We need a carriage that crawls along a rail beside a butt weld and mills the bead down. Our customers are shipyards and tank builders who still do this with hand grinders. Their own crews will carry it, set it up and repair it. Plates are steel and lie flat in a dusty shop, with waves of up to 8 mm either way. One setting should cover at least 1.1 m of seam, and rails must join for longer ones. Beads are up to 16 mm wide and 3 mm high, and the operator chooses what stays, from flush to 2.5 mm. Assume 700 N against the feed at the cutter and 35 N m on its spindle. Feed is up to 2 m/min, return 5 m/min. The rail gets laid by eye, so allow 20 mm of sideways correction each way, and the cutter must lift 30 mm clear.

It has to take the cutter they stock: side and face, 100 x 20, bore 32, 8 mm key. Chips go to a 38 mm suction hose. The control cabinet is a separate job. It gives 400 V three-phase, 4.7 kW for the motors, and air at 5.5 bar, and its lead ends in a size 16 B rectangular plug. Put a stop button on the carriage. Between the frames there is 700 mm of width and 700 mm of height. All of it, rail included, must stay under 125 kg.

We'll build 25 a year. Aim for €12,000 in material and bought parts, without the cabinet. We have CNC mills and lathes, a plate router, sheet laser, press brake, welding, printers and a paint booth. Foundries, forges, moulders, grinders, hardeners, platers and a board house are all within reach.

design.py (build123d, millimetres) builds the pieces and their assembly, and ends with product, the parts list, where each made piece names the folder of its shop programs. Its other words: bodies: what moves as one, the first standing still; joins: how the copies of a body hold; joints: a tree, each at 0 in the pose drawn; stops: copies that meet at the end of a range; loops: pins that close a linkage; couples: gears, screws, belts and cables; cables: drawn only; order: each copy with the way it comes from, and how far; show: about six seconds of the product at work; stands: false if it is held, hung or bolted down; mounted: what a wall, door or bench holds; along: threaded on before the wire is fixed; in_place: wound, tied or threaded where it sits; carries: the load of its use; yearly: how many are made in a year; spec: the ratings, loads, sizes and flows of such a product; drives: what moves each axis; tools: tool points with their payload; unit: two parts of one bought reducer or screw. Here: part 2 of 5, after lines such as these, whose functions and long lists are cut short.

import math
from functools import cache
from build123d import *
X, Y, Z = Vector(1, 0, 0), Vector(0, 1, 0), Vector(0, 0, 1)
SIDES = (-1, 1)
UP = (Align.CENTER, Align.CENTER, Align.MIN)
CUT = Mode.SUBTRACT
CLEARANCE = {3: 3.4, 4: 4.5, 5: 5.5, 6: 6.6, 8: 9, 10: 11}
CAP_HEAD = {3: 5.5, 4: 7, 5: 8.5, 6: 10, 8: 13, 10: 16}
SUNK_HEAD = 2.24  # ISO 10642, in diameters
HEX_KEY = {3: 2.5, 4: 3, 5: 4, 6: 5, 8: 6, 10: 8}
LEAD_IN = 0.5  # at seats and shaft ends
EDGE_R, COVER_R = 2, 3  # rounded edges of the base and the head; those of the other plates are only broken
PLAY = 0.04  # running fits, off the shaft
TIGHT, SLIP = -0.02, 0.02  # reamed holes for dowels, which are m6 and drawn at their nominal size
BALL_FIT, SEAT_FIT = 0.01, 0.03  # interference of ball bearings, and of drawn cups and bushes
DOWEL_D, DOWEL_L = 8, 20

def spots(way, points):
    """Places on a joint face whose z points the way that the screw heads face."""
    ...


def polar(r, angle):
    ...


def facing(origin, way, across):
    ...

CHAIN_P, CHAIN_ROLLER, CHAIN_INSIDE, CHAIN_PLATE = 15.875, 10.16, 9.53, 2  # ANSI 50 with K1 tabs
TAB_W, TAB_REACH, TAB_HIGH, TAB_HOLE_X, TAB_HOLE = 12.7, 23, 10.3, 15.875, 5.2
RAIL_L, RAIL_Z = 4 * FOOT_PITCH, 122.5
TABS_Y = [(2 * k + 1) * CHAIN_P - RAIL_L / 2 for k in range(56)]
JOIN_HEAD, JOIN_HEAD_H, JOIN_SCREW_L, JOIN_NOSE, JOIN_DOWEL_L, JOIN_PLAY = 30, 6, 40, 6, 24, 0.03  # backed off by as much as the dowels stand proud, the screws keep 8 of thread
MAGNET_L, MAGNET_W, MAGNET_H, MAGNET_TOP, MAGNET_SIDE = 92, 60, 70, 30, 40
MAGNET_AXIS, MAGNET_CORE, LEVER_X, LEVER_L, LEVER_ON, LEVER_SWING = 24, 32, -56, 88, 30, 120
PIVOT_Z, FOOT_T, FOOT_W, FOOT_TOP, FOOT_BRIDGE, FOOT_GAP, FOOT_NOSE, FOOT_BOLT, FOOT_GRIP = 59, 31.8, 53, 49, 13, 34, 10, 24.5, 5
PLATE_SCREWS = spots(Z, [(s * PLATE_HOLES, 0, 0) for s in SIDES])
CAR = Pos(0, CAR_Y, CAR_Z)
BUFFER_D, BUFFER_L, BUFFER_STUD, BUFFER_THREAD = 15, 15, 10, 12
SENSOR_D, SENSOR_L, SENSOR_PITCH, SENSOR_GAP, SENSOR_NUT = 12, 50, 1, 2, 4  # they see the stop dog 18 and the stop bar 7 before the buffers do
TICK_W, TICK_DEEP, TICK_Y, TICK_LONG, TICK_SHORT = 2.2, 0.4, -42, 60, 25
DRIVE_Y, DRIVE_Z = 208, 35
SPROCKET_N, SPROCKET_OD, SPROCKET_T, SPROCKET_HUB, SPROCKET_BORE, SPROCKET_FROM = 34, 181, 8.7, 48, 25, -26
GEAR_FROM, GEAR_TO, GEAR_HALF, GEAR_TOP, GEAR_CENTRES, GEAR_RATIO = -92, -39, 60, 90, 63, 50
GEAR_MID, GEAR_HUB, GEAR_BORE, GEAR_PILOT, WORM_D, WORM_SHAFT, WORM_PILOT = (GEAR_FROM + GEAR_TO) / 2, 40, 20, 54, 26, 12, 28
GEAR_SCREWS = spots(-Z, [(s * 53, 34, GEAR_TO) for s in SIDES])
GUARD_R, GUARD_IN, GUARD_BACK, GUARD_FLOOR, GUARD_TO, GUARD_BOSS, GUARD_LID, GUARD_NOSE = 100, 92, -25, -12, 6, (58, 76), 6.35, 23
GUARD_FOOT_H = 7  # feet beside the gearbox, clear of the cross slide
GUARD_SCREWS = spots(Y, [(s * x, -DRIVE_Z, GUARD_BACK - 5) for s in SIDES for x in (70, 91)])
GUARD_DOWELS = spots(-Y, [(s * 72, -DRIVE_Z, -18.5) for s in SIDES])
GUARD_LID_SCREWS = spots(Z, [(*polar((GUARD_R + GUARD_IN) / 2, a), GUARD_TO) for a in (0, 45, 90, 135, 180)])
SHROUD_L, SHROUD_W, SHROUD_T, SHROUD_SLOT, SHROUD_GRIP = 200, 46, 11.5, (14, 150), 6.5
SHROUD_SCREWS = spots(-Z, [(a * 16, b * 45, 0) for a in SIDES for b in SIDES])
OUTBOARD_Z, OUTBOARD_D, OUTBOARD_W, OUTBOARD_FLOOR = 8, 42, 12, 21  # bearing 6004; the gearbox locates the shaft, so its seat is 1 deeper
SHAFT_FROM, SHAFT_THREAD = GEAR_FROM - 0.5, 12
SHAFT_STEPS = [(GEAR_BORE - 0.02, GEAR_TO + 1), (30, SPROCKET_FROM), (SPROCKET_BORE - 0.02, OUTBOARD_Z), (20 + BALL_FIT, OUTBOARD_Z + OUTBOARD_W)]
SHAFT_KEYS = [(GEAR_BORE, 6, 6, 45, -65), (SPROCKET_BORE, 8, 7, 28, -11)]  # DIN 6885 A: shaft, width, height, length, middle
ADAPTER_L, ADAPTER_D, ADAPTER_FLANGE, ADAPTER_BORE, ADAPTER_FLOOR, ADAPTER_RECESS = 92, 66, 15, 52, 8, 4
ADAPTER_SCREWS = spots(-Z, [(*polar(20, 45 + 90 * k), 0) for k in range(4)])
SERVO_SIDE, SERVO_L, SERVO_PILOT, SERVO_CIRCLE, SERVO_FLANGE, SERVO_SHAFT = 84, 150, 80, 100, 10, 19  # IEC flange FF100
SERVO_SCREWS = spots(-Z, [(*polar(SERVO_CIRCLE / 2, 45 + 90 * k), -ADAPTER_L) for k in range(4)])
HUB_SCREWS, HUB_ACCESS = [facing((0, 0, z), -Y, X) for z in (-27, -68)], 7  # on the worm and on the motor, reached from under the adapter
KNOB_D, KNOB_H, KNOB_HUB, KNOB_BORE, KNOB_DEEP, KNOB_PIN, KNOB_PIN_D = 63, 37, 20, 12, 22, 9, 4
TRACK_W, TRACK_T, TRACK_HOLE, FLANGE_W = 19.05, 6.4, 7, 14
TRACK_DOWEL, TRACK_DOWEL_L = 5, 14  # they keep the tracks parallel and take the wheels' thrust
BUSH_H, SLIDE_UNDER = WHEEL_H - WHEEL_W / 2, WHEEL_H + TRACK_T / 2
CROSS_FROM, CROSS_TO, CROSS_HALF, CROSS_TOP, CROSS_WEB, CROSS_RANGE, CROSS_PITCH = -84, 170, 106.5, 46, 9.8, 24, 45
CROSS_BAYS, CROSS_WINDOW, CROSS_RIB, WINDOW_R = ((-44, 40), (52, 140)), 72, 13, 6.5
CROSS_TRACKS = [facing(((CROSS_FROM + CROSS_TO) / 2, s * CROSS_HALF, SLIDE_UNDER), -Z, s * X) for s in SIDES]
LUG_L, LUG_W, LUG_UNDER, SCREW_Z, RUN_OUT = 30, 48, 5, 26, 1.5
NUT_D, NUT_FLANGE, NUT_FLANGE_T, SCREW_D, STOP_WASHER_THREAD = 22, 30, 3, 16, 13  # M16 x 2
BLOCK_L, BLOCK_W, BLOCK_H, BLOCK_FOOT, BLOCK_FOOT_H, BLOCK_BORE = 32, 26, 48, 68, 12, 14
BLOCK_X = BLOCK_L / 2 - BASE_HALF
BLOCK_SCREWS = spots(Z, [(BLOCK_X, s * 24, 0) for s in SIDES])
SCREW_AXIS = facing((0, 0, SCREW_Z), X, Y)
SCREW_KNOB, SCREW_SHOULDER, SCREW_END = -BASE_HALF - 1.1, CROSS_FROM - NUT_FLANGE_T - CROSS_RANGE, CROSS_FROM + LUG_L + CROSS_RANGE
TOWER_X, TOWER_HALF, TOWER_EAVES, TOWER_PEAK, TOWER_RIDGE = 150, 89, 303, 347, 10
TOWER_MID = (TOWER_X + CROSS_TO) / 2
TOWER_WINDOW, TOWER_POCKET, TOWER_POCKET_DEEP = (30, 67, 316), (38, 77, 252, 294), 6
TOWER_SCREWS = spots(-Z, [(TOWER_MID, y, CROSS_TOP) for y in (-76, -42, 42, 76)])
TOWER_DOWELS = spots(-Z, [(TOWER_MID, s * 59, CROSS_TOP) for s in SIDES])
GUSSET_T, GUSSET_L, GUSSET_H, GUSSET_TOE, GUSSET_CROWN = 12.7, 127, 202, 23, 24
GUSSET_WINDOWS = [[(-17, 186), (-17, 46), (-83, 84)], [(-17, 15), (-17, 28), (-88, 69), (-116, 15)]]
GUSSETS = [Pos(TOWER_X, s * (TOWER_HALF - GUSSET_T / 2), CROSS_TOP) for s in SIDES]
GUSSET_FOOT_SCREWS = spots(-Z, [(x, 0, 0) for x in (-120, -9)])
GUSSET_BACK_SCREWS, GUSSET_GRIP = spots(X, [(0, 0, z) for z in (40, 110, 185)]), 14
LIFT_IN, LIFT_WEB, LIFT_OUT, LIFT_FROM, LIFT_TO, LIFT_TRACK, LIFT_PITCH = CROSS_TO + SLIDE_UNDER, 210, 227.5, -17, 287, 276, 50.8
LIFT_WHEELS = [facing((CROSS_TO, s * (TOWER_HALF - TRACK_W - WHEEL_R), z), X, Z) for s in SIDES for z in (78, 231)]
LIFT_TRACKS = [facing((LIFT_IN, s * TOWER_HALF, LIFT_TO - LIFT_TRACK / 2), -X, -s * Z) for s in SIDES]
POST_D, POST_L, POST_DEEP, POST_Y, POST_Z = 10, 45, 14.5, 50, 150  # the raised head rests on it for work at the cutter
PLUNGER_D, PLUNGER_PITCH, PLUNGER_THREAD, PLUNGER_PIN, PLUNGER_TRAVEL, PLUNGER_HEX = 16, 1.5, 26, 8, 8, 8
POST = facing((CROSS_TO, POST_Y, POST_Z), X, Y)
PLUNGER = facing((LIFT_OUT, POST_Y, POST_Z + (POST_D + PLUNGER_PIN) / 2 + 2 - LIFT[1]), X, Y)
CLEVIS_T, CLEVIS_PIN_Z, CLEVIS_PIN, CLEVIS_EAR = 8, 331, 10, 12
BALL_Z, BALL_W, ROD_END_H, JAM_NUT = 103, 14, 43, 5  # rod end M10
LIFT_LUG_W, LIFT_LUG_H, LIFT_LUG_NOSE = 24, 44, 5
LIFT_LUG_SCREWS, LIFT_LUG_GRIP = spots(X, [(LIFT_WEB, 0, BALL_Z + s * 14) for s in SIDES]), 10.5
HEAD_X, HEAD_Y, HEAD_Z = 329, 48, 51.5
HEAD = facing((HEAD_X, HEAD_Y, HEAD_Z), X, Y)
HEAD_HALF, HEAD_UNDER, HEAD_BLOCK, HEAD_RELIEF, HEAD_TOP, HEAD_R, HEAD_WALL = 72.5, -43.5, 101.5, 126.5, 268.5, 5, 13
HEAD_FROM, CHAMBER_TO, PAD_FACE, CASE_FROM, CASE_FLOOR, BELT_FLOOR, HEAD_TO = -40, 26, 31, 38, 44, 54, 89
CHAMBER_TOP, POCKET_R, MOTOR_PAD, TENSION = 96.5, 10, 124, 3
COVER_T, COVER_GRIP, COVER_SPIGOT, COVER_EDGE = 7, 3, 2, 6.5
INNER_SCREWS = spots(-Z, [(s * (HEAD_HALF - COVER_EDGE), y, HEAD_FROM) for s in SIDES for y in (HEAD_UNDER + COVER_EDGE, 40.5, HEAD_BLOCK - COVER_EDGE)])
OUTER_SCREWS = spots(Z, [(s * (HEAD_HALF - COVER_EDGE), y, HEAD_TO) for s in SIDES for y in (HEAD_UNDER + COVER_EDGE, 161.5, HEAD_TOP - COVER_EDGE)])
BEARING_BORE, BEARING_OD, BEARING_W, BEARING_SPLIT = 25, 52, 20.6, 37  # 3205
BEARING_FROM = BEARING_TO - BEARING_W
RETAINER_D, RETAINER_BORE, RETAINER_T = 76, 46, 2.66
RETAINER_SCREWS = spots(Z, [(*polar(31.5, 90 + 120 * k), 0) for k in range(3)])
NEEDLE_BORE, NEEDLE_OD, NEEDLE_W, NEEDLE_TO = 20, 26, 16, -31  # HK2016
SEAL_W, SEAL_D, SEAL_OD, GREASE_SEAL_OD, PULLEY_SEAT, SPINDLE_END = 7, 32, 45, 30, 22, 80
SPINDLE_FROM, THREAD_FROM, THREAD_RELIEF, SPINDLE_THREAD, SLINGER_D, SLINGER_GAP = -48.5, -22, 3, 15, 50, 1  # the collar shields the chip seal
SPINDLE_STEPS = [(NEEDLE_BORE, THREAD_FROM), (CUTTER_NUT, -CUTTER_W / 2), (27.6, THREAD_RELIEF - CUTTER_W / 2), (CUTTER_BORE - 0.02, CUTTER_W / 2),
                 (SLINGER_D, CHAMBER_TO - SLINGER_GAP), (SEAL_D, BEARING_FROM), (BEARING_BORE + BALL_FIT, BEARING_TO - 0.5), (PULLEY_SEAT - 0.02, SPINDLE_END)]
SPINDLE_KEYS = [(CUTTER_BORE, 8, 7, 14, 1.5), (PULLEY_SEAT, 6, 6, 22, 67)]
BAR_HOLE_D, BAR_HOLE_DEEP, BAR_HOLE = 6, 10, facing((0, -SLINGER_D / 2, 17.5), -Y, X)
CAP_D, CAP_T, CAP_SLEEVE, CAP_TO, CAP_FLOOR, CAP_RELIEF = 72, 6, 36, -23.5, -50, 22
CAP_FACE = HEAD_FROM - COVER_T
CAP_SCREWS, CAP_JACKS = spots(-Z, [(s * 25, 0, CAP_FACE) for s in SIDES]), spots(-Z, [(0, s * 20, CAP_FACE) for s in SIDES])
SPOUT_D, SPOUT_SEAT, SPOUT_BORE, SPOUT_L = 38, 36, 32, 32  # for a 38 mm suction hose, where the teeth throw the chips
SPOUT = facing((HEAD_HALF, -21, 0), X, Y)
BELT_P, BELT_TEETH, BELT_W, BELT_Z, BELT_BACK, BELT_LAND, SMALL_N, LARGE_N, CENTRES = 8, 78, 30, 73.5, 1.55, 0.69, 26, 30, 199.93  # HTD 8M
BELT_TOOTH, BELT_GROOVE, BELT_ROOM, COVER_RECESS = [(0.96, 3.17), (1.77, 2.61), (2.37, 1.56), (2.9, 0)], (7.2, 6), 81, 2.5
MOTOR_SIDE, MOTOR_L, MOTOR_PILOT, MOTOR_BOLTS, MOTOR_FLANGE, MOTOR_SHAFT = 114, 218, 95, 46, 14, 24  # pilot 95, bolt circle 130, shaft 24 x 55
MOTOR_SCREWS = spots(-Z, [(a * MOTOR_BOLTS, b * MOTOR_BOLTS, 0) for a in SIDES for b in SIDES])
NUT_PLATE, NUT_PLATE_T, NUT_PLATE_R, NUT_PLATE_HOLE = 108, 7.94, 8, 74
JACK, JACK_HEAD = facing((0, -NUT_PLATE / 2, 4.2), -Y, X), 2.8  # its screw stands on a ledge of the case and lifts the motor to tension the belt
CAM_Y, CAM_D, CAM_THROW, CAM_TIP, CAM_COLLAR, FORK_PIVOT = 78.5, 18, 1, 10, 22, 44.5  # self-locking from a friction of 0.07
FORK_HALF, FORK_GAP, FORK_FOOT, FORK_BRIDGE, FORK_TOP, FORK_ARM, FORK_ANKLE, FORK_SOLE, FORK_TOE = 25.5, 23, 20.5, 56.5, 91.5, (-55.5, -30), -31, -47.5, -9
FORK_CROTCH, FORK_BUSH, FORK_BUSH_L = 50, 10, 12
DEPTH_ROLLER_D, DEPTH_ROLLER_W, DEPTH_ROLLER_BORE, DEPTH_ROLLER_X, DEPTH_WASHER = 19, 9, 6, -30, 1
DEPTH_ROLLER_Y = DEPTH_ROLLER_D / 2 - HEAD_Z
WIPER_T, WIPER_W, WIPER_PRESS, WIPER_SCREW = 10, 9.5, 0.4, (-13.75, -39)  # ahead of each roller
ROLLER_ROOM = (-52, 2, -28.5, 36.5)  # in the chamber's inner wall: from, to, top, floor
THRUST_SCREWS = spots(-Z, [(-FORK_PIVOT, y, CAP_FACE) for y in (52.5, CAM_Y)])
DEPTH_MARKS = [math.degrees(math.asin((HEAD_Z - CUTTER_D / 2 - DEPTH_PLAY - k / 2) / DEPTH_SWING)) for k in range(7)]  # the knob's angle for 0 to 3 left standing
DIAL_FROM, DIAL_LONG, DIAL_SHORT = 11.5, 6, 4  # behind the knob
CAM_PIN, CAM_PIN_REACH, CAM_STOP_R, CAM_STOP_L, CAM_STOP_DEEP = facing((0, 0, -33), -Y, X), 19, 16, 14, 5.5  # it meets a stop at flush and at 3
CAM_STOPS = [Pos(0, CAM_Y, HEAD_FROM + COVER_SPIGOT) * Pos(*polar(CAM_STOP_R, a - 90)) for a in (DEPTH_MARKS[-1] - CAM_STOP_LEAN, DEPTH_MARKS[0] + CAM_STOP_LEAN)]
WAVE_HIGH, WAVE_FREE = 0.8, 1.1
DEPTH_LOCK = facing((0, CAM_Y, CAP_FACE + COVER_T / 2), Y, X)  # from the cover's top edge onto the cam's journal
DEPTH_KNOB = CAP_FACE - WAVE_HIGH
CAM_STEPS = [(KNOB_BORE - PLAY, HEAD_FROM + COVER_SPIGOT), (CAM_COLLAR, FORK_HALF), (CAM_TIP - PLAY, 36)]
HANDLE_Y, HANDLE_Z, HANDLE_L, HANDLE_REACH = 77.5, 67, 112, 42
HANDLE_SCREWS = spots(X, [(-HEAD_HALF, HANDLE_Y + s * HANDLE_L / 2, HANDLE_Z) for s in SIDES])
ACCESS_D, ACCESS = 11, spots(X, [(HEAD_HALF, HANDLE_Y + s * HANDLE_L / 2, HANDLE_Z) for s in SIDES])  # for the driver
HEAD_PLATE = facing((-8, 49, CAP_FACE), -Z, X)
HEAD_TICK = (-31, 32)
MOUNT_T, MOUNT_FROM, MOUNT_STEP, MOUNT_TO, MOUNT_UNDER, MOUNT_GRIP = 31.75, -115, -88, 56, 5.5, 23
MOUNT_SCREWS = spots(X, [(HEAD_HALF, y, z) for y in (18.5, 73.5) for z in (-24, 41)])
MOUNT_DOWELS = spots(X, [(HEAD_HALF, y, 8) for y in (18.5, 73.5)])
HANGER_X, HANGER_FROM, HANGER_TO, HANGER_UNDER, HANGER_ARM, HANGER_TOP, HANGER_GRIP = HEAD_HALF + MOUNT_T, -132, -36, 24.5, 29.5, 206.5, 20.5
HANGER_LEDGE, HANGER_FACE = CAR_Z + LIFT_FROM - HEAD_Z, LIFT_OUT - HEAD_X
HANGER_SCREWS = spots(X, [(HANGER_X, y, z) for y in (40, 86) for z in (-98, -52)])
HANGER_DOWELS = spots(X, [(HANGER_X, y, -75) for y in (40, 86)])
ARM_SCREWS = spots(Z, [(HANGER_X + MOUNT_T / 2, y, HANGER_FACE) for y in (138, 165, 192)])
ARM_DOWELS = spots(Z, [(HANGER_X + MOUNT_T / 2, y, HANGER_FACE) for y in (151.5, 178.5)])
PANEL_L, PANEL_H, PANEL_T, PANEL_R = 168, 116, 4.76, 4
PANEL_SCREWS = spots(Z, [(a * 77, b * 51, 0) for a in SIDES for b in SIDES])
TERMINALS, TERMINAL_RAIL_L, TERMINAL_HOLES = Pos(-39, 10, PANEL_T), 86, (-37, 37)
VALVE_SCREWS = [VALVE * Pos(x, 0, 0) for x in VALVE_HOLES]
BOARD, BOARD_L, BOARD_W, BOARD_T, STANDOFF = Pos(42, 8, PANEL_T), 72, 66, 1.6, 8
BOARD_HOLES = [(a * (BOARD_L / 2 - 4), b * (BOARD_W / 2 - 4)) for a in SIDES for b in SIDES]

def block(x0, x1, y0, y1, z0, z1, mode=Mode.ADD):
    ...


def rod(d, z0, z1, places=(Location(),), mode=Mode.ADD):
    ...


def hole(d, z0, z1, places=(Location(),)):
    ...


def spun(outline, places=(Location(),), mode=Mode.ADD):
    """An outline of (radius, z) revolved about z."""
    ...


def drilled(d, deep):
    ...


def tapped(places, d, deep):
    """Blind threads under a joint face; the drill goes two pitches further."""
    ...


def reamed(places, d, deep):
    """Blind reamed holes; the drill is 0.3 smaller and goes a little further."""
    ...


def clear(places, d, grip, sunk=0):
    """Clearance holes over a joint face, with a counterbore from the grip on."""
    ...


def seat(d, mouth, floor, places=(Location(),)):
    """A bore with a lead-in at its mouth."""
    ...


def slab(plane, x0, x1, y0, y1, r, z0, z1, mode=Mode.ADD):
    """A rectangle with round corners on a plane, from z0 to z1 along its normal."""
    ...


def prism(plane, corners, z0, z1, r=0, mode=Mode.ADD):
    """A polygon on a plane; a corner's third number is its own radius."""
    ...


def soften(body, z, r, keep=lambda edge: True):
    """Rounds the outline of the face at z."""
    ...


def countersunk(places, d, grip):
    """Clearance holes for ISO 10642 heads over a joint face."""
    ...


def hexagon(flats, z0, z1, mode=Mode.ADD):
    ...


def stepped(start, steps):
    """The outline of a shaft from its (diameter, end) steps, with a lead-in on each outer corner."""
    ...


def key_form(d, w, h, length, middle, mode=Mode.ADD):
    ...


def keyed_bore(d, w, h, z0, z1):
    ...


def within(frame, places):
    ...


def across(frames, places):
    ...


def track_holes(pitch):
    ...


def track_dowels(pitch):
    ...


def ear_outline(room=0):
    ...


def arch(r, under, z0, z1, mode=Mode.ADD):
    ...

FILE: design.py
def make_sprocket_guard():
    with BuildPart() as guard:
        arch(GUARD_R, -DRIVE_Z, GUARD_BACK, GUARD_TO)
        (half, top), foot = GUARD_BOSS, GUARD_FOOT_H - DRIVE_Z
        side = [(GUARD_R, -DRIVE_Z, 0), (GUARD_R, foot, 0), (half, foot, 5), (half, top, 10)]
        prism(Plane.XY, side + [(-x, y, r) for x, y, r in reversed(side)], GEAR_TO, GUARD_BACK)
        arch(GUARD_IN, -DRIVE_Z, GUARD_FLOOR, GUARD_TO, CUT)
        seat(GEAR_PILOT, GEAR_TO, GUARD_FLOOR)
        tapped(GEAR_SCREWS, 6, 20)
        clear(GUARD_SCREWS, 5, GUARD_FOOT_H)
        tapped(GUARD_LID_SCREWS, 4, 11)
        reamed(GUARD_DOWELS, DOWEL_D + SLIP, DOWEL_L / 2 + 2)
    return guard.part


def make_sprocket_shroud():
    wide, long = SHROUD_SLOT
    with BuildPart() as shroud:
        slab(Plane.XY, -SHROUD_W / 2, SHROUD_W / 2, -SHROUD_L / 2, SHROUD_L / 2, 10, -SHROUD_T, 0)
        slab(Plane.XY, -wide / 2, wide / 2, -long / 2, long / 2, WINDOW_R, -SHROUD_T, 0, CUT)
        clear(SHROUD_SCREWS, 4, SHROUD_GRIP, SHROUD_T)
    return shroud.part


def make_guard_cover():
    with BuildPart() as cover:
        arch(GUARD_R, 0.5 - DRIVE_Z, GUARD_TO, GUARD_TO + GUARD_LID)
        rod(OUTBOARD_D + 14, GUARD_TO, GUARD_NOSE)
        seat(OUTBOARD_D - BALL_FIT, GUARD_TO, OUTBOARD_FLOOR)
        clear(GUARD_LID_SCREWS, 4, GUARD_LID)
    return cover.part


def make_sprocket_shaft():
    with BuildPart() as shaft:
        spun(stepped(SHAFT_FROM, SHAFT_STEPS))
        tapped(spots(-Z, [(0, 0, SHAFT_FROM)]), 8, SHAFT_THREAD)
        for key in SHAFT_KEYS:
            key_form(*key, mode=CUT)
    return shaft.part


def make_motor_adapter(drilled_across=True):
    with BuildPart() as adapter:
        slab(Plane.XY, -SERVO_SIDE / 2, SERVO_SIDE / 2, -SERVO_SIDE / 2, SERVO_SIDE / 2, 4, -ADAPTER_L, ADAPTER_FLANGE - ADAPTER_L)
        rod(ADAPTER_D, -ADAPTER_L, 0)
        seat(SERVO_PILOT, -ADAPTER_L, ADAPTER_RECESS - ADAPTER_L)
        hole(ADAPTER_BORE, -ADAPTER_L, -ADAPTER_FLOOR)
        hole(WORM_PILOT, -ADAPTER_FLOOR, 0)
        clear(ADAPTER_SCREWS, 5, ADAPTER_FLOOR)
        hole(6, -ADAPTER_FLANGE, 0, SERVO_SCREWS)
        if drilled_across:
            hole(HUB_ACCESS, 0, ADAPTER_D, HUB_SCREWS)
    return adapter.part


# ---- Cross slide, tower and lift
def make_screw_block():
    with BuildPart() as stand:
        half = [(BLOCK_FOOT / 2, 0, 0), (BLOCK_FOOT / 2, BLOCK_FOOT_H, 0), (BLOCK_W / 2, BLOCK_FOOT_H, 5), (BLOCK_W / 2, BLOCK_H, 5)]
        prism(Plane.YZ, half + [(-y, z, r) for y, z, r in reversed(half)], BLOCK_X - BLOCK_L / 2, BLOCK_X + BLOCK_L / 2)
        seat(BLOCK_BORE, BLOCK_X + BLOCK_L / 2, BLOCK_X - BLOCK_L / 2, [SCREW_AXIS])
        hole(6, SCREW_Z, BLOCK_H, [Pos(BLOCK_X, 0, 0)])
        clear(BLOCK_SCREWS, 6, BLOCK_FOOT_H)
    return stand.part


SCREW_FROM = SCREW_KNOB - KNOB_DEEP + 1
SCREW_STEPS = [(KNOB_BORE - PLAY, SCREW_SHOULDER), (SCREW_D, SCREW_END)]


def pin_hole(z):
    hole(KNOB_PIN_D, -KNOB_HUB, KNOB_HUB, spots(X, [(0, 0, z)]))


def make_cross_screw():
    with BuildPart() as screw:
        spun(stepped(SCREW_FROM, SCREW_STEPS))
        pin_hole(SCREW_KNOB - KNOB_PIN)
        tapped([Pos(0, 0, SCREW_END)], 6, STOP_WASHER_THREAD)
    return screw.part


NUT_STEPS = [(NUT_FLANGE, 0), (NUT_D + 0.04, LUG_L)]


def make_cross_nut():
    with BuildPart() as nut:
        spun(stepped(-NUT_FLANGE_T, NUT_STEPS))
        hole(SCREW_D, -NUT_FLANGE_T, LUG_L)
    return nut.part


def make_cross_slide():
    under = CROSS_TOP - CROSS_WEB
    with BuildPart() as slide:
        block(CROSS_FROM, CROSS_TO, -CROSS_HALF, CROSS_HALF, SLIDE_UNDER, CROSS_TOP)
        block(CROSS_FROM, CROSS_TO, FLANGE_W - CROSS_HALF, CROSS_HALF - FLANGE_W, SLIDE_UNDER, under, CUT)
        block(CROSS_FROM, CROSS_FROM + LUG_L, -LUG_W / 2, LUG_W / 2, LUG_UNDER, under)
        for x0, x1 in CROSS_BAYS:  # four windows between crossed ribs
            middle, slope = (x0 + x1) / 2, math.atan2(2 * CROSS_WINDOW, x1 - x0)
            dx, dy = CROSS_RIB / 2 / math.sin(slope), CROSS_RIB / 2 / math.cos(slope)
            for s, x in zip(SIDES, (x0, x1)):
                prism(Plane.XY, [(x0 + dx, s * CROSS_WINDOW), (x1 - dx, s * CROSS_WINDOW), (middle, s * dy)], under, CROSS_TOP, WINDOW_R, CUT)
                prism(Plane.XY, [(x, dy - CROSS_WINDOW), (x, CROSS_WINDOW - dy), (middle + s * dx, 0)], under, CROSS_TOP, WINDOW_R, CUT)
        seat(NUT_D, CROSS_FROM, CROSS_FROM + LUG_L, [SCREW_AXIS])
        slab(Plane.XY, CROSS_FROM + LUG_L, CROSS_FROM + 2 * LUG_L, -NUT_FLANGE / 2, NUT_FLANGE / 2, POCKET_R, under, under + RUN_OUT, CUT)  # run-out for the reamer
        hole(5, SCREW_Z, CROSS_TOP, [Pos(CROSS_FROM + LUG_L / 2, 0, 0)])  # set screw on the nut
        tapped(across(CROSS_TRACKS, track_holes(CROSS_PITCH)), 4, 11)
        reamed(across(CROSS_TRACKS, track_dowels(CROSS_PITCH)), TRACK_DOWEL + TIGHT, TRACK_DOWEL_L - TRACK_T + 0.5)
        clear(TOWER_SCREWS, 6, CROSS_WEB)
        clear(across(GUSSETS, GUSSET_FOOT_SCREWS), 5, CROSS_WEB)
        hole(DOWEL_D + TIGHT, 0, CROSS_WEB, TOWER_DOWELS)
        slab(Plane.XZ, TOWER_X - 10, CROSS_TO - 2, under - 3 - TICK_W, under - 3, 1, CROSS_HALF - TICK_DEEP, CROSS_HALF, CUT)  # index of the lift
    return slide.part


def make_tower():
    with BuildPart() as tower:
        half = [(TOWER_HALF, CROSS_TOP, 0), (TOWER_HALF, TOWER_EAVES, 8), (TOWER_RIDGE, TOWER_PEAK, 12)]
        prism(Plane.YZ, half + [(-y, z, r) for y, z, r in reversed(half)], TOWER_X, CROSS_TO)
        wide, low, high = TOWER_WINDOW
        slab(Plane.YZ, -wide, wide, low, high, WINDOW_R, TOWER_X, CROSS_TO, CUT)
        inner, outer, low, high = TOWER_POCKET
        for s in SIDES:
            prism(Plane.YZ, [(s * inner, low), (s * outer, low), (s * outer, high), (s * inner, high + 21)], TOWER_X, TOWER_X + TOWER_POCKET_DEEP, WINDOW_R, CUT)
        seat(CLEVIS_PIN + TIGHT, 0, TOWER_X - CROSS_TO, spots(-X, [(TOWER_X, 0, CLEVIS_PIN_Z)]))
        hole(8, TOWER_X - CROSS_TO, 0, LIFT_WHEELS)
        clear(across(GUSSETS, GUSSET_BACK_SCREWS), 5, GUSSET_GRIP, 10)
        tapped(TOWER_SCREWS, 6, 17)
        reamed([POST], POST_D + TIGHT, POST_DEEP)
        reamed(TOWER_DOWELS, DOWEL_D + SLIP, DOWEL_L / 2 + 2)
    return tower.part


def make_gusset():
    with BuildPart() as gusset:
        prism(Plane.XZ, [(0, 0), (0, GUSSET_H), (-GUSSET_CROWN, GUSSET_H, 10), (-GUSSET_L, GUSSET_TOE, 6), (-GUSSET_L, 0)], -GUSSET_T / 2, GUSSET_T / 2)
        for window in GUSSET_WINDOWS:
            prism(Plane.XZ, window, -GUSSET_T / 2, GUSSET_T / 2, 5, CUT)
        tapped(GUSSET_FOOT_SCREWS + GUSSET_BACK_SCREWS, 5, 12)
    return gusset.part


def make_lift_plate():
    with BuildPart() as plate:
        block(LIFT_IN, LIFT_OUT, -TOWER_HALF, TOWER_HALF, LIFT_FROM, LIFT_TO)
        block(LIFT_IN, LIFT_WEB, FLANGE_W - TOWER_HALF, TOWER_HALF - FLANGE_W, LIFT_FROM, LIFT_TO, CUT)
        tapped(across(LIFT_TRACKS, track_holes(LIFT_PITCH)), 4, 11)
        reamed(across(LIFT_TRACKS, track_dowels(LIFT_PITCH)), TRACK_DOWEL + TIGHT, TRACK_DOWEL_L - TRACK_T + 0.5)
        hole(PLUNGER_D, LIFT_WEB - LIFT_OUT, 0, [PLUNGER])
        clear(LIFT_LUG_SCREWS, 6, LIFT_LUG_GRIP, 10)
        hole(8, LIFT_WEB - LIFT_OUT, 0, within(CAR.inverse() * HEAD, ARM_SCREWS))
        hole(DOWEL_D + TIGHT, LIFT_WEB - LIFT_OUT, 0, within(CAR.inverse() * HEAD, ARM_DOWELS))
        hole(7, LIFT_WEB - CROSS_TO, LIFT_OUT - CROSS_TO, LIFT_WHEELS[:2])  # for the key that locks the two eccentric wheels
    return plate.part


def make_lift_lug():
    nose = TOWER_MID + BALL_W / 2
    with BuildPart() as lug:
        slab(Plane.YZ, -LIFT_LUG_W / 2, LIFT_LUG_W / 2, BALL_Z - LIFT_LUG_H / 2, BALL_Z + LIFT_LUG_H / 2, 5, nose + LIFT_LUG_NOSE, LIFT_WEB)
        face = spots(-X, [(nose, 0, BALL_Z)])
        rod(15, -LIFT_LUG_NOSE, 0, face)
        tapped(face, 10, 23)
        tapped(LIFT_LUG_SCREWS, 6, 16)
    return lug.part


# ---- Head
def make_hanger():
    with BuildPart() as hanger:
        arm = HANGER_FACE + HANGER_ARM
        outline = [(HANGER_UNDER, HANGER_FROM, 10), (HANGER_LEDGE, HANGER_FROM, 2), (HANGER_LEDGE, HANGER_FACE, 0), (HANGER_TOP, HANGER_FACE, 0), (HANGER_TOP, arm, 5),
                   (HANGER_LEDGE, arm, 10), (HANGER_LEDGE, HANGER_TO, 10), (HANGER_UNDER, HANGER_TO, 10)]
        prism(Plane.YZ, outline, HANGER_X, HANGER_X + MOUNT_T)
        hole(11, 0, MOUNT_T, spots(X, [(HANGER_X, HANGER_LEDGE, HANGER_FACE)]))  # frees the lift plate's corner
        clear(HANGER_SCREWS, 8, MOUNT_GRIP, 10)
        clear(ARM_SCREWS, 8, HANGER_GRIP, HANGER_ARM - HANGER_GRIP)
        hole(DOWEL_D + TIGHT, 0, MOUNT_T, HANGER_DOWELS)
        hole(DOWEL_D + SLIP, 0, HANGER_ARM, ARM_DOWELS)
    return hanger.part


def make_head_mount():
    with BuildPart() as mount:
        slab(Plane.YZ, MOUNT_UNDER, HEAD_BLOCK, MOUNT_FROM, MOUNT_TO, 10, HEAD_HALF, HANGER_X)
        block(HEAD_HALF, HEAD_HALF + 1.5, MOUNT_UNDER, HEAD_BLOCK, MOUNT_FROM, MOUNT_STEP, CUT)
        clear(MOUNT_SCREWS, 8, MOUNT_GRIP, 10)
        hole(DOWEL_D + SLIP, 0, MOUNT_T, MOUNT_DOWELS)
        tapped(HANGER_SCREWS, 8, 19)
        reamed(HANGER_DOWELS, DOWEL_D + SLIP, DOWEL_L / 2 + 2)
    return mount.part


def make_head_housing(rounded=True):
    inside = HEAD_HALF - HEAD_WALL
    with BuildPart() as housing:
        slab(Plane.XY, -HEAD_HALF, HEAD_HALF, HEAD_UNDER, HEAD_TOP, HEAD_R, CASE_FLOOR, HEAD_TO)
        slab(Plane.XY, -HEAD_HALF, HEAD_HALF, HEAD_UNDER, HEAD_BLOCK, HEAD_R, HEAD_FROM, CASE_FLOOR)
        prism(Plane.XY, [(-HEAD_HALF, HEAD_RELIEF), (HEAD_HALF, HEAD_RELIEF), (HEAD_HALF, HEAD_TOP, HEAD_R), (-HEAD_HALF, HEAD_TOP, HEAD_R)], CASE_FROM, CASE_FLOOR)
        slab(Plane.XY, -MOTOR_PAD / 2, MOTOR_PAD / 2, CENTRES - MOTOR_PAD / 2, CENTRES + MOTOR_PAD / 2, HEAD_R, PAD_FACE, CASE_FROM)
        if rounded:
            soften(housing, CASE_FROM, EDGE_R, lambda edge: edge.center().Y > HEAD_RELIEF + 1)
            soften(housing, PAD_FACE, EDGE_R)
        # Cutter chamber, open to the work, and belt case
        slab(Plane.XY, -inside, inside, 2 * HEAD_UNDER, CHAMBER_TOP, POCKET_R, HEAD_FROM, CHAMBER_TO, CUT)
        start, end, top, floor = ROLLER_ROOM
        slab(Plane.XY, start, end, 2 * HEAD_UNDER, top, POCKET_R, CHAMBER_TO, floor, CUT)
        seat(SPOUT_SEAT, 0, -HEAD_WALL, [SPOUT])
        slab(Plane.XY, -inside, inside, HEAD_UNDER + HEAD_WALL, HEAD_TOP - POCKET_R, POCKET_R, BELT_FLOOR, HEAD_TO, CUT)
        hole(BELT_ROOM, BELT_FLOOR, HEAD_TO)
        slab(Plane.XY, -inside, inside, CENTRES - MOTOR_PAD / 2, HEAD_TOP - POCKET_R, POCKET_R, CASE_FLOOR, BELT_FLOOR, CUT)
        with BuildSketch(Plane.XY.offset(PAD_FACE)):  # the motor slides to tension the belt
            with Locations((0, CENTRES)):
                SlotCenterToCenter(2 * TENSION, MOTOR_PILOT + 0.1, rotation=90)
                with GridLocations(2 * MOTOR_BOLTS, 2 * MOTOR_BOLTS, 2, 2):
                    SlotCenterToCenter(2 * TENSION, CLEARANCE[8], rotation=90)
        extrude(amount=CASE_FLOOR - PAD_FACE, mode=CUT)
        seat(SEAL_OD, CHAMBER_TO, BEARING_FROM)
        seat(BEARING_OD, BELT_FLOOR, BEARING_FROM)  # H7: the load on this ring stands still
        tapped(within(Pos(0, 0, BELT_FLOOR), RETAINER_SCREWS), 4, 9)
        reamed(spots(-Z, [(0, CAM_Y, CHAMBER_TO)]), CAM_TIP, 12)
        reamed(spots(-Z, [(FORK_PIVOT, CAM_Y, CHAMBER_TO)]), DOWEL_D + TIGHT, 12)
        tapped(INNER_SCREWS + OUTER_SCREWS, 6, 15)
        hole(8, -HEAD_WALL, 0, MOUNT_SCREWS[::2])
        tapped(MOUNT_SCREWS[1::2], 8, 15)
        hole(DOWEL_D + TIGHT, -HEAD_WALL, 0, MOUNT_DOWELS)
        clear(HANDLE_SCREWS, 6, HEAD_WALL)
        hole(ACCESS_D, -HEAD_WALL, 0, ACCESS)
        low, length = HEAD_TICK  # marks the cutter's track
        slab(Plane.YZ, low, low + length, -TICK_W / 2, TICK_W / 2, 1, -HEAD_HALF, TICK_DEEP - HEAD_HALF, CUT)
    return housing.part


def cover_screw_notches(places):
    rows = [place.position.Y for place in places]
    for place in places:
        x, y, z = place.position
        out = math.copysign(1, z)
        below, above = (COVER_EDGE * (3 if y == end else 1) for end in (min(rows), max(rows)))  # at the corners they open to both edges
        slab(Plane.XY, x - math.copysign(COVER_EDGE, x), 2 * x, y - below, y + above, 5, z + out * COVER_GRIP, z + out * COVER_T, CUT)
    clear(places, 6, COVER_GRIP)


def make_cutter_cover(rounded=True):
    inside, back = HEAD_HALF - HEAD_WALL - 0.05, HEAD_FROM + COVER_SPIGOT
    with BuildPart() as cover:
        slab(Plane.XY, -HEAD_HALF, HEAD_HALF, HEAD_UNDER, HEAD_BLOCK, HEAD_R, CAP_FACE, HEAD_FROM)
        if rounded:
            soften(cover, CAP_FACE, COVER_R)
        slab(Plane.XY, -inside, inside, HEAD_UNDER, CHAMBER_TOP - 0.05, POCKET_R + 1, HEAD_FROM, back)  # locates in the chamber
        cover_screw_notches(INNER_SCREWS)
        seat(CAP_SLEEVE, CAP_FACE, back)
        hole(KNOB_BORE, CAP_FACE, back, [Pos(0, CAM_Y, 0)])
        hole(DOWEL_D + SLIP, CAP_FACE, back, [Pos(FORK_PIVOT, CAM_Y, 0)])
        spun([(0, 0), (5, 0), (3, -2), (3, CAP_FACE - back), (0, CAP_FACE - back)], THRUST_SCREWS, CUT)
        reamed(CAM_STOPS, KNOB_PIN_D + TIGHT, CAM_STOP_DEEP)
        for k, angle in enumerate(DEPTH_MARKS):
            dial = Plane(Pos(0, CAM_Y, CAP_FACE) * Rot(0, 0, angle))
            slab(dial, DIAL_FROM, DIAL_FROM + (DIAL_SHORT if k % 2 else DIAL_LONG), -TICK_W / 2, TICK_W / 2, 1, 0, TICK_DEEP, CUT)
        hole(4, 0, HEAD_BLOCK - CAM_Y, [DEPTH_LOCK])
        hole(4, CAP_FACE - back, 0, CAP_SCREWS)
        hole(3, CAP_FACE - back, 0, within(HEAD_PLATE, PLATE_SCREWS))
    return cover.part


def make_belt_cover(rounded=True):
    room = BELT_ROOM / 2
    with BuildPart() as cover:
        slab(Plane.XY, -HEAD_HALF, HEAD_HALF, HEAD_UNDER, HEAD_TOP, HEAD_R, HEAD_TO, HEAD_TO + COVER_T)
        if rounded:
            soften(cover, HEAD_TO + COVER_T, COVER_R)
        cover_screw_notches(OUTER_SCREWS)
        slab(Plane.XY, -room, room, -room, CENTRES + room, 2 * POCKET_R, HEAD_TO, HEAD_TO + COVER_RECESS, CUT)  # room for the pulleys
    return cover.part


CAP_OUTSIDE = [(0, CAP_FACE - CAP_T), (CAP_D / 2, CAP_FACE - CAP_T), (CAP_D / 2, CAP_FACE), ((CAP_SLEEVE - PLAY) / 2, CAP_FACE),
               ((CAP_SLEEVE - PLAY) / 2, CAP_TO - LEAD_IN), ((CAP_SLEEVE - PLAY) / 2 - LEAD_IN, CAP_TO), (0, CAP_TO)]


def make_bearing_cap(screw_holes=True):
    with BuildPart() as cap:
        spun(CAP_OUTSIDE)
        soften(cap, CAP_FACE - CAP_T, COVER_R)
        seat(GREASE_SEAL_OD, CAP_TO, CAP_TO - SEAL_W)
        seat(NEEDLE_OD - SEAT_FIT, CAP_TO - SEAL_W, NEEDLE_TO - NEEDLE_W)
        hole(CAP_RELIEF, CAP_FLOOR, CAP_TO)
        if screw_holes:
            countersunk(CAP_SCREWS, 4, CAP_T)
            hole(3, 0, CAP_T, CAP_JACKS)  # threads to jack it out of the cover
    return cap.part


def make_bearing_retainer():
    with BuildPart() as retainer:
        rod(RETAINER_D, 0, RETAINER_T)
        hole(RETAINER_BORE, 0, RETAINER_T)
        countersunk(RETAINER_SCREWS, 4, RETAINER_T)
    return retainer.part


SPOUT_STEPS = [(SPOUT_SEAT + 0.04, 0), (SPOUT_D, SPOUT_L)]

def make_chip_spout():
    with BuildPart() as spout:
        spun(stepped(-HEAD_WALL, SPOUT_STEPS))
        hole(SPOUT_BORE, -HEAD_WALL, SPOUT_L)
    return spout.part


def make_spindle(bar_hole=True):
    with BuildPart() as spindle:
        spun(stepped(SPINDLE_FROM, SPINDLE_STEPS))
        tapped([Pos(0, 0, SPINDLE_END)], 6, SPINDLE_THREAD)
        if bar_hole:
            spun([(0, 0), (BAR_HOLE_D / 2, 0), *drilled(BAR_HOLE_D, BAR_HOLE_DEEP)], [BAR_HOLE], CUT)
        for key in SPINDLE_KEYS:
            key_form(*key, mode=CUT)
    return spindle.part


def make_nut_plate():
    with BuildPart() as plate:
        slab(Plane.XY, -NUT_PLATE / 2, NUT_PLATE / 2, -NUT_PLATE / 2, NUT_PLATE / 2, NUT_PLATE_R, 0, NUT_PLATE_T)
        hole(NUT_PLATE_HOLE, 0, NUT_PLATE_T)
        hole(8, -NUT_PLATE_T, 0, MOTOR_SCREWS)
        hole(4, -NUT_PLATE / 2, 0, [JACK])
    return plate.part


def make_depth_fork():
    (back, front), side = FORK_ARM, FORK_PIVOT + 9
    outline = [(side, FORK_TOP, 9), (back, FORK_TOP, 9), (back, FORK_ANKLE + 11, 20), (DEPTH_ROLLER_X - 10, FORK_SOLE, 8), (FORK_TOE, FORK_SOLE, 3), (FORK_TOE, FORK_ANKLE + 1, 1),
               (front, FORK_ANKLE + 15, POCKET_R), (front, FORK_BRIDGE, POCKET_R), (side, FORK_BRIDGE, 9)]
    with BuildPart() as fork:
        prism(Plane.XY, outline, -FORK_HALF, FORK_HALF)
        slab(Plane.YZ, 2 * FORK_SOLE, FORK_CROTCH, -FORK_GAP / 2, FORK_GAP / 2, POCKET_R, back, side, CUT)
        for s in SIDES:
            block(back, side, FORK_SOLE, FORK_ANKLE, s * FORK_FOOT, s * FORK_HALF, CUT)
        hole(FORK_BUSH - SEAT_FIT, -FORK_HALF, FORK_HALF, [Pos(FORK_PIVOT, CAM_Y, 0)])
        hole(5, -FORK_HALF, FORK_HALF, [Pos(DEPTH_ROLLER_X, DEPTH_ROLLER_Y, 0)])
        hole(4, -FORK_HALF, FORK_HALF, [Pos(*WIPER_SCREW)])
        with BuildSketch():  # the eccentric works in this slot, which the bridge shields from the chips
            with Locations((0, CAM_Y)):
                SlotCenterToCenter(2 * CAM_THROW + 1, CAM_D + 0.06)
        extrude(amount=FORK_HALF, both=True, mode=CUT)
    return fork.part


WIPER_OUTLINE = [(FORK_TOE, FORK_ANKLE), (FORK_TOE - WIPER_W, FORK_ANKLE), (FORK_TOE - WIPER_W, FORK_SOLE + 2), (FORK_TOE, -HEAD_Z - WIPER_PRESS), (FORK_TOE + 3, -HEAD_Z - WIPER_PRESS), (FORK_TOE, FORK_SOLE + 2)]


def make_roller_wiper():
    with BuildPart() as wiper:
        prism(Plane.XY, WIPER_OUTLINE, 0, WIPER_T)
        hole(4, 0, WIPER_T, [Pos(*WIPER_SCREW)])
    return wiper.part


CAM_FROM = DEPTH_KNOB - KNOB_DEEP + 1


def make_depth_cam():
    with BuildPart() as cam:
        spun(stepped(CAM_FROM, CAM_STEPS))
        with BuildSketch(Plane.XY.offset(-CHAMBER_TO)):
            Circle(CAM_D)
            with Locations((CAM_THROW, 0)):
                Circle(CAM_D / 2, mode=CUT)
        extrude(amount=2 * CHAMBER_TO, mode=CUT)
        pin_hole(DEPTH_KNOB - KNOB_PIN)
        hole(KNOB_PIN_D, -CAM_COLLAR, CAM_COLLAR, [CAM_PIN])
    return cam.part


# ---- In the box
def panel_threads():
    """The M3 and M4 threads of the mounting panel: x, y, size."""
    return ([(*tuple((BOARD * Pos(*p)).position)[:2], 3) for p in BOARD_HOLES] + [(*tuple(p.position)[:2], 3) for p in VALVE_SCREWS]
            + [(*tuple((TERMINALS * Pos(x, 0)).position)[:2], 4) for x in TERMINAL_HOLES])


def make_mounting_panel():
    with BuildPart() as panel:
        slab(Plane.XY, -PANEL_L / 2, PANEL_L / 2, -PANEL_H / 2, PANEL_H / 2, PANEL_R, 0, PANEL_T)
        clear(PANEL_SCREWS, 4, PANEL_T)
        for x, y, d in panel_threads():
            hole(d, 0, PANEL_T, [Pos(x, y, 0)])
    return panel.part


def make_interface_board():
    with BuildPart() as board:
        block(-BOARD_L / 2, BOARD_L / 2, -BOARD_W / 2, BOARD_W / 2, 0, BOARD_T)
        hole(3.2, 0, BOARD_T, [Pos(*p) for p in BOARD_HOLES])
    return board.part


# ---- Standard parts
@cache
def make_cap_screw(d, length):
    r, head = d / 2, CAP_HEAD[d] / 2
    with BuildPart() as screw:
        spun([(0, -length), (r - 0.4, -length), (r, 0.4 - length), (r, 0), (head, 0), (head, 0.9 * d), (head - 0.1 * d, d), (0, d)])
        hexagon(HEX_KEY[d], 0.45 * d, d, CUT)
    return screw.part


@cache
def make_button_screw(d, length):
    r, head, high = d / 2, 0.875 * d if d > 5 else 0.95 * d, 0.55 * d
    with BuildPart() as screw:
        with BuildSketch(Plane.XZ):
            with BuildLine():
                Polyline((0.42 * d, high), (0, high), (0, -length), (r, -length), (r, 0), (head, 0), (head, 0.08 * d))
                RadiusArc((head, 0.08 * d), (0.42 * d, high), -1.2 * d)
            make_face()
        revolve(axis=Axis.Z)
        hexagon(0.63 * d, 0.2 * d, high, CUT)
    return screw.part


@cache
def make_sunk_screw(d, length):
    with BuildPart() as screw:
        spun([(0, -length), (d / 2, -length), (d / 2, -0.62 * d), (SUNK_HEAD * d / 2, 0), (0, 0)])
        hexagon(0.63 * d, -0.44 * d, 0, CUT)
    return screw.part


@cache
def make_set_screw(d, length):
    with BuildPart() as screw:
        spun([(0, -length), (d / 2 - 0.6, -length), (d / 2, 0.6 - length), (d / 2, 0), (0, 0)])
        hexagon(d / 2, -0.5 * d, 0, CUT)
    return screw.part


@cache
def make_hex_screw(d, length, flats, high):
    with BuildPart() as screw:
        hexagon(flats, 0, high)
        spun([(0, -length), (0.4 * d, -length), (d / 2, 0.1 * d - length), (d / 2, 0), (0, 0)])
    return screw.part


def make_shoulder_screw():
    with BuildPart() as screw:  # ISO 7379
        spun([(0, -9.5), (2, -9.5), (2.5, -9), (2.5, -2.4), (1.93, -2.4), (1.93, 0), (2.99, 0), (2.99, 10), (5, 10), (5, 14), (4.5, 14.5), (0, 14.5)])
        hexagon(3, 12, 14.5, CUT)
    return screw.part


@cache
def make_pin(d, length):
    with BuildPart() as pin:
        spun(stepped(0, [(d, length)]))
    return pin.part


@cache
def make_ring(bore, outside, high):
    with BuildPart() as ring:
        rod(outside, 0, high)
        hole(bore, 0, high)
    return ring.part


@cache
def make_nut(d, flats, high):
    with BuildPart() as nut:
        hexagon(flats, 0, high)
        hole(d, 0, high)
    return nut.part


@cache
def make_key(w, h, length):
    with BuildPart() as key:
        with BuildSketch():
            SlotOverall(length, w)
        extrude(amount=h)
        chamfer(key.faces().sort_by(Axis.Z)[0].edges() + key.faces().sort_by(Axis.Z)[-1].edges(), 0.3)
    return key.part


def make_spring_pin():
    d, wall = KNOB_PIN_D, 0.8
    with BuildPart() as pin:
        with Locations((0, 0, -KNOB_HUB / 2)):
            Cylinder(d / 2, KNOB_HUB)
            chamfer(pin.edges().filter_by(GeomType.CIRCLE), 0.75, wall / 2)
        hole(d - 2 * wall, -KNOB_HUB, 0)
        block(-0.24, 0.24, -d, 0, -KNOB_HUB, 0, CUT)
    return pin.part


@cache
def make_tipped_screw(d, length):
    r = d / 2
    with BuildPart() as screw:
        spun([(0, -length), (r / 2, -length), (r / 2, 1.4 - length), (0.8 * r, 1.4 - length), (r, 2 - length), (r, 0), (0, 0)])
        hexagon(r, -0.6 * d, 0, CUT)
    return screw.part


def make_wave_washer():
    thick = 0.2
    wave = (WAVE_FREE - thick) / 2
    rims = [Edge.make_spline([(*polar(r, a), wave + wave * math.cos(math.radians(3 * a))) for a in range(0, 360, 10)], periodic=True) for r in (6.1, 9)]
    with BuildPart() as washer:
        extrude(Face.make_surface_from_curves(*rims), amount=thick, dir=Z)
    return washer.part


def make_ring_terminal():
    with BuildPart() as terminal:
        rod(8, 0, 0.8)
        block(0, 9, -2.2, 2.2, 0, 0.8)
        rod(5, 8, 17, spots(X, [(0, 0, 2.5)]))
        hole(4.3, 0, 0.8)
    return terminal.part


def make_flanged_bush():
    with BuildPart() as bush:
        spun([(KNOB_BORE / 2, 1), (10, 1), (10, 0), (BLOCK_BORE / 2, 0), (BLOCK_BORE / 2, -11), (KNOB_BORE / 2, -11)])
    return bush.part


def make_joining_screw():
    """It stands open by the thickness of the next rail's slotted end block, which it then clamps."""
    with BuildPart() as screw:
        spun(stepped(-JOIN_SCREW_L, [(8, 0), (JOIN_HEAD, JOIN_HEAD_H)]))
    return screw.part


def make_buffer():
    with BuildPart() as buffer:
        spun(stepped(-BUFFER_STUD, [(4, 0), (BUFFER_D, BUFFER_L)]))
    return buffer.part


def make_limit_sensor():
    with BuildPart() as sensor:
        spun(stepped(0, [(SENSOR_D, SENSOR_L - 4), (8, SENSOR_L)]))
    return sensor.part


def make_plunger_body():
    with BuildPart() as body:
        hexagon(19, 0, PLUNGER_HEX)
        spun(stepped(-PLUNGER_THREAD, [(PLUNGER_D, 1)]))
        hole(PLUNGER_PIN + 0.06, -PLUNGER_THREAD, PLUNGER_HEX)
    return body.part


def make_plunger_pin():
    knob = PLUNGER_HEX + PLUNGER_TRAVEL
    with BuildPart() as pin:
        spun(stepped(-PLUNGER_THREAD, [(PLUNGER_PIN, knob), (19, knob + 14), (31, knob + 29)]))
    return pin.part


def make_standoff():
    with BuildPart() as standoff:
        Cylinder(3.245, STANDOFF, align=UP)
        chamfer(standoff.edges().filter_by(GeomType.CIRCLE), 0.44)
        with BuildSketch():
            RegularPolygon(2.75, 6, major_radius=False, rotation=30)
        extrude(amount=STANDOFF, mode=Mode.INTERSECT)
        hole(3, STANDOFF - 6, STANDOFF)
        spun([(0, 0), (1.175, 0), (1.175, -0.75), (1.5, -0.75), (1.5, -5.7), (1.2, -6), (0, -6)])
    return standoff.part


def make_hole_plug():
    with BuildPart() as plug:
        spun(stepped(-8, [(ACCESS_D + 0.4, 0), (14, 1.5)]))
    return plug.part


def make_eye_bolt():
    with BuildPart() as bolt:
        spun([(0, -13), (4, -13), (4, 0), (10, 0), (10, 3), (7, 6), (0, 6)])
        with Locations(Pos(0, 0, 18) * Rot(90, 0, 0)):
            Torus(14, 4 - 0.1)
    return bolt.part


def make_star_knob(scallops=7, scallop_r=KNOB_D / 2 + 5, pointer=False):
    with BuildPart() as knob:
        with BuildSketch(Plane.XZ):
            with BuildLine():
                Polyline((KNOB_D / 2 - 2, KNOB_H - 3), (KNOB_D / 2, KNOB_H - 5), (KNOB_D / 2, KNOB_H - 14), (KNOB_HUB / 2, KNOB_H - 20), (KNOB_HUB / 2, 0), (0, 0), (0, KNOB_H))
                TangentArc((0, KNOB_H), (KNOB_D / 2 - 2, KNOB_H - 3), tangent=(1, 0))
            make_face()
        revolve(axis=Axis.Z)
        hole(22, 0, KNOB_H, [Pos(*polar(scallop_r, 10 + 360 * k / scallops)) for k in range(scallops)])
        if pointer:
            prism(Plane.XY, [(8, -4), (13, 0), (8, 4)], 0, 4)
        hole(KNOB_BORE, 0, KNOB_DEEP)
        pin_hole(KNOB_PIN)
    return knob.part


def make_bow_handle():
    with BuildPart() as handle:
        with BuildLine(Plane.XZ) as path:
            FilletPolyline((-HANDLE_L / 2, 0), (-HANDLE_L / 2, HANDLE_REACH), (HANDLE_L / 2, HANDLE_REACH), (HANDLE_L / 2, 0), radius=19)
        with BuildSketch():
            with Locations((-HANDLE_L / 2, 0)):
                Ellipse(6.5, 10)
        sweep(path=path.line)
        hole(6, 0, 14, [Pos(s * HANDLE_L / 2, 0) for s in SIDES])
    return handle.part


def make_chain():
    inner, outer = CHAIN_INSIDE / 2, CHAIN_INSIDE / 2 + CHAIN_PLATE
    pins = spots(X, [(0, s * CHAIN_P / 2, 0) for s in SIDES])

    def plate(high, x0, x1):
        with BuildSketch(Plane.YZ.offset(min(x0, x1))) as outline:
            with Locations(*[(s * CHAIN_P / 2, 0) for s in SIDES]):
                Circle(high / 2)
            Rectangle(CHAIN_P, 0.7 * high)
        extrude(outline.sketch, amount=CHAIN_PLATE)

    with BuildPart() as roller_link:
        for s in SIDES:
            plate(15, s * inner, s * outer)
        rod(CHAIN_ROLLER, -inner, inner, pins)
    with BuildPart() as pin_link:
        for s in SIDES:
            near = outer + 0.1
            plate(13, s * near, s * (near + CHAIN_PLATE))
            prism(Plane.XZ, [(s * x, z) for x, z in ((near, 0), (near + CHAIN_PLATE, 0), (near + CHAIN_PLATE, TAB_HIGH - CHAIN_PLATE), (TAB_REACH, TAB_HIGH - CHAIN_PLATE), (TAB_REACH, TAB_HIGH), (near, TAB_HIGH))], -TAB_W / 2, TAB_W / 2)
            hole(TAB_HOLE, TAB_HIGH - CHAIN_PLATE, TAB_HIGH, [Pos(s * TAB_HOLE_X, 0, 0)])
        rod(5.08, -outer - CHAIN_PLATE, outer + CHAIN_PLATE, pins)
    with BuildPart() as end_roller:  # with a washer each side, so that the pitch runs on across a joint
        axis = spots(X, [(0, 0, 0)])
        rod(CHAIN_ROLLER, -inner, inner, axis)
        for s in SIDES:
            rod(15, s * inner, s * outer, axis)
    links = [Pos(0, y, 0) * pin_link.part for y in TABS_Y] + [Pos(0, y + CHAIN_P, 0) * roller_link.part for y in TABS_Y[:-1]]
    links += [Pos(0, s * (RAIL_L - CHAIN_P) / 2, 0) * end_roller.part for s in SIDES]
    with BuildPart() as chain:
        add(links, clean=False)
    return chain.part


def make_sprocket():
    seat_r, flank, span = 0.515 * CHAIN_ROLLER, 2.2 * CHAIN_ROLLER, 62
    pitch_r, tip = CHAIN_P / 2 / math.sin(math.pi / SPROCKET_N), SPROCKET_OD / 2
    dx, dy = polar(seat_r, span)
    out = (tip + 1, dy + (tip + 1 - pitch_r + dx) * math.tan(math.radians(97 - span)) * 0.8)
    with BuildPart() as sprocket:
        spun([(0, SPROCKET_FROM), (SPROCKET_HUB / 2, SPROCKET_FROM), (SPROCKET_HUB / 2, -SPROCKET_T / 2), (tip - 7, -SPROCKET_T / 2), (tip, 2 - SPROCKET_T / 2),
              (tip, SPROCKET_T / 2 - 2), (tip - 7, SPROCKET_T / 2), (0, SPROCKET_T / 2)])
        with BuildSketch(mode=Mode.PRIVATE) as gap:
            with BuildLine():
                ThreePointArc((pitch_r - dx, dy), (pitch_r - seat_r, 0), (pitch_r - dx, -dy))
                RadiusArc((pitch_r - dx, -dy), (out[0], -out[1]), 2 * flank)
                Line((out[0], -out[1]), out)
                RadiusArc(out, (pitch_r - dx, dy), 2 * flank)
            make_face()
        with BuildSketch():
            with PolarLocations(0, SPROCKET_N):
                add(gap.sketch)
        extrude(amount=SPROCKET_T / 2, both=True, mode=CUT)
        keyed_bore(*SHAFT_KEYS[1][:3], SPROCKET_FROM, SPROCKET_T)
        hole(6, 0, SPROCKET_HUB, spots(X, [(0, 0, -16)]))
    return sprocket.part


# Lifting magnet: origin under the middle of its sole; the rotor's pieces lie along z, the lever along x
STOP_PIN, STOP_CIRCLE, LEVER_R, GRIP_FROM, GRIP_STUD = 2.5, 22, 3, 30, 12
GRIP_SEAT = facing((GRIP_FROM, 0, LEVER_X), X, Y)  # the grip screws on an M5 stud
STOP_LEAN = math.degrees(math.asin((STOP_PIN + LEVER_R) / STOP_CIRCLE))
LEVER_STOPS = [Pos(0, 0, MAGNET_AXIS) * p for p in spots(-X, [(-MAGNET_L / 2, *polar(STOP_CIRCLE, a)) for a in (LEVER_ON - STOP_LEAN, LEVER_ON + LEVER_SWING + STOP_LEAN)])]


def make_magnet_body():
    with BuildPart() as body:
        half = [(8, 0), (MAGNET_W / 2, 0), (MAGNET_W / 2, MAGNET_SIDE), (MAGNET_TOP / 2, MAGNET_H)]
        prism(Plane.YZ, [(0, 4)] + half + [(-y, z) for y, z in reversed(half)], -MAGNET_L / 2, MAGNET_L / 2)
        for s in SIDES:
            prism(Plane((0, 0, PIVOT_Z), X, -Y), ear_outline(2), s * FOOT_GAP / 2, s * MAGNET_W, mode=CUT)
            hole(6, -10, 0, spots(s * Y, [(0, s * FOOT_GAP / 2, PIVOT_Z)]))
        axis = spots(X, [(0, 0, MAGNET_AXIS)])
        hole(MAGNET_CORE + 0.1, 5.9 - MAGNET_L / 2, MAGNET_L / 2 - 5.9, axis)
        hole(14.1, -MAGNET_L / 2, 0, axis)
        hole(2 * STOP_PIN, -5, 0, LEVER_STOPS)
    return body.part


def make_magnet_catch():
    face = -MAGNET_L / 2
    with BuildPart() as catch:
        rod(2 * STOP_PIN, -5, face - LEVER_X + LEVER_R, LEVER_STOPS)
        prism(Plane.YZ, [(-23, 25), (-19, 25), (0, 39), (19, 25), (23, 25), (23, 62), (17, 62), (8, 44), (-8, 44), (-23, 32)], face - 1, face)
        slab(Plane.YZ, 9, 17, 42, 50, 2, face - 6.5, face)
        with Locations((face + 1.2, 23.5, 64)):
            Sphere(5.2)
    return catch.part


def make_magnet_rotor():
    with BuildPart() as rotor:
        spun([(0, LEVER_X - 7), (11, LEVER_X - 7), (12, LEVER_X - 6), (12, -MAGNET_L / 2 - 1.2), (7, -MAGNET_L / 2 - 1.2), (7, 6 - MAGNET_L / 2), (MAGNET_CORE / 2, 6 - MAGNET_L / 2),
              (MAGNET_CORE / 2, MAGNET_L / 2 - 6), (0, MAGNET_L / 2 - 6)])
        rod(2 * LEVER_R, -GRIP_FROM, 0, [GRIP_SEAT])
        rod(5, 0, GRIP_STUD, [GRIP_SEAT])
        hole(12 + TIGHT, LEVER_X - 7, LEVER_X - 4)
    return rotor.part
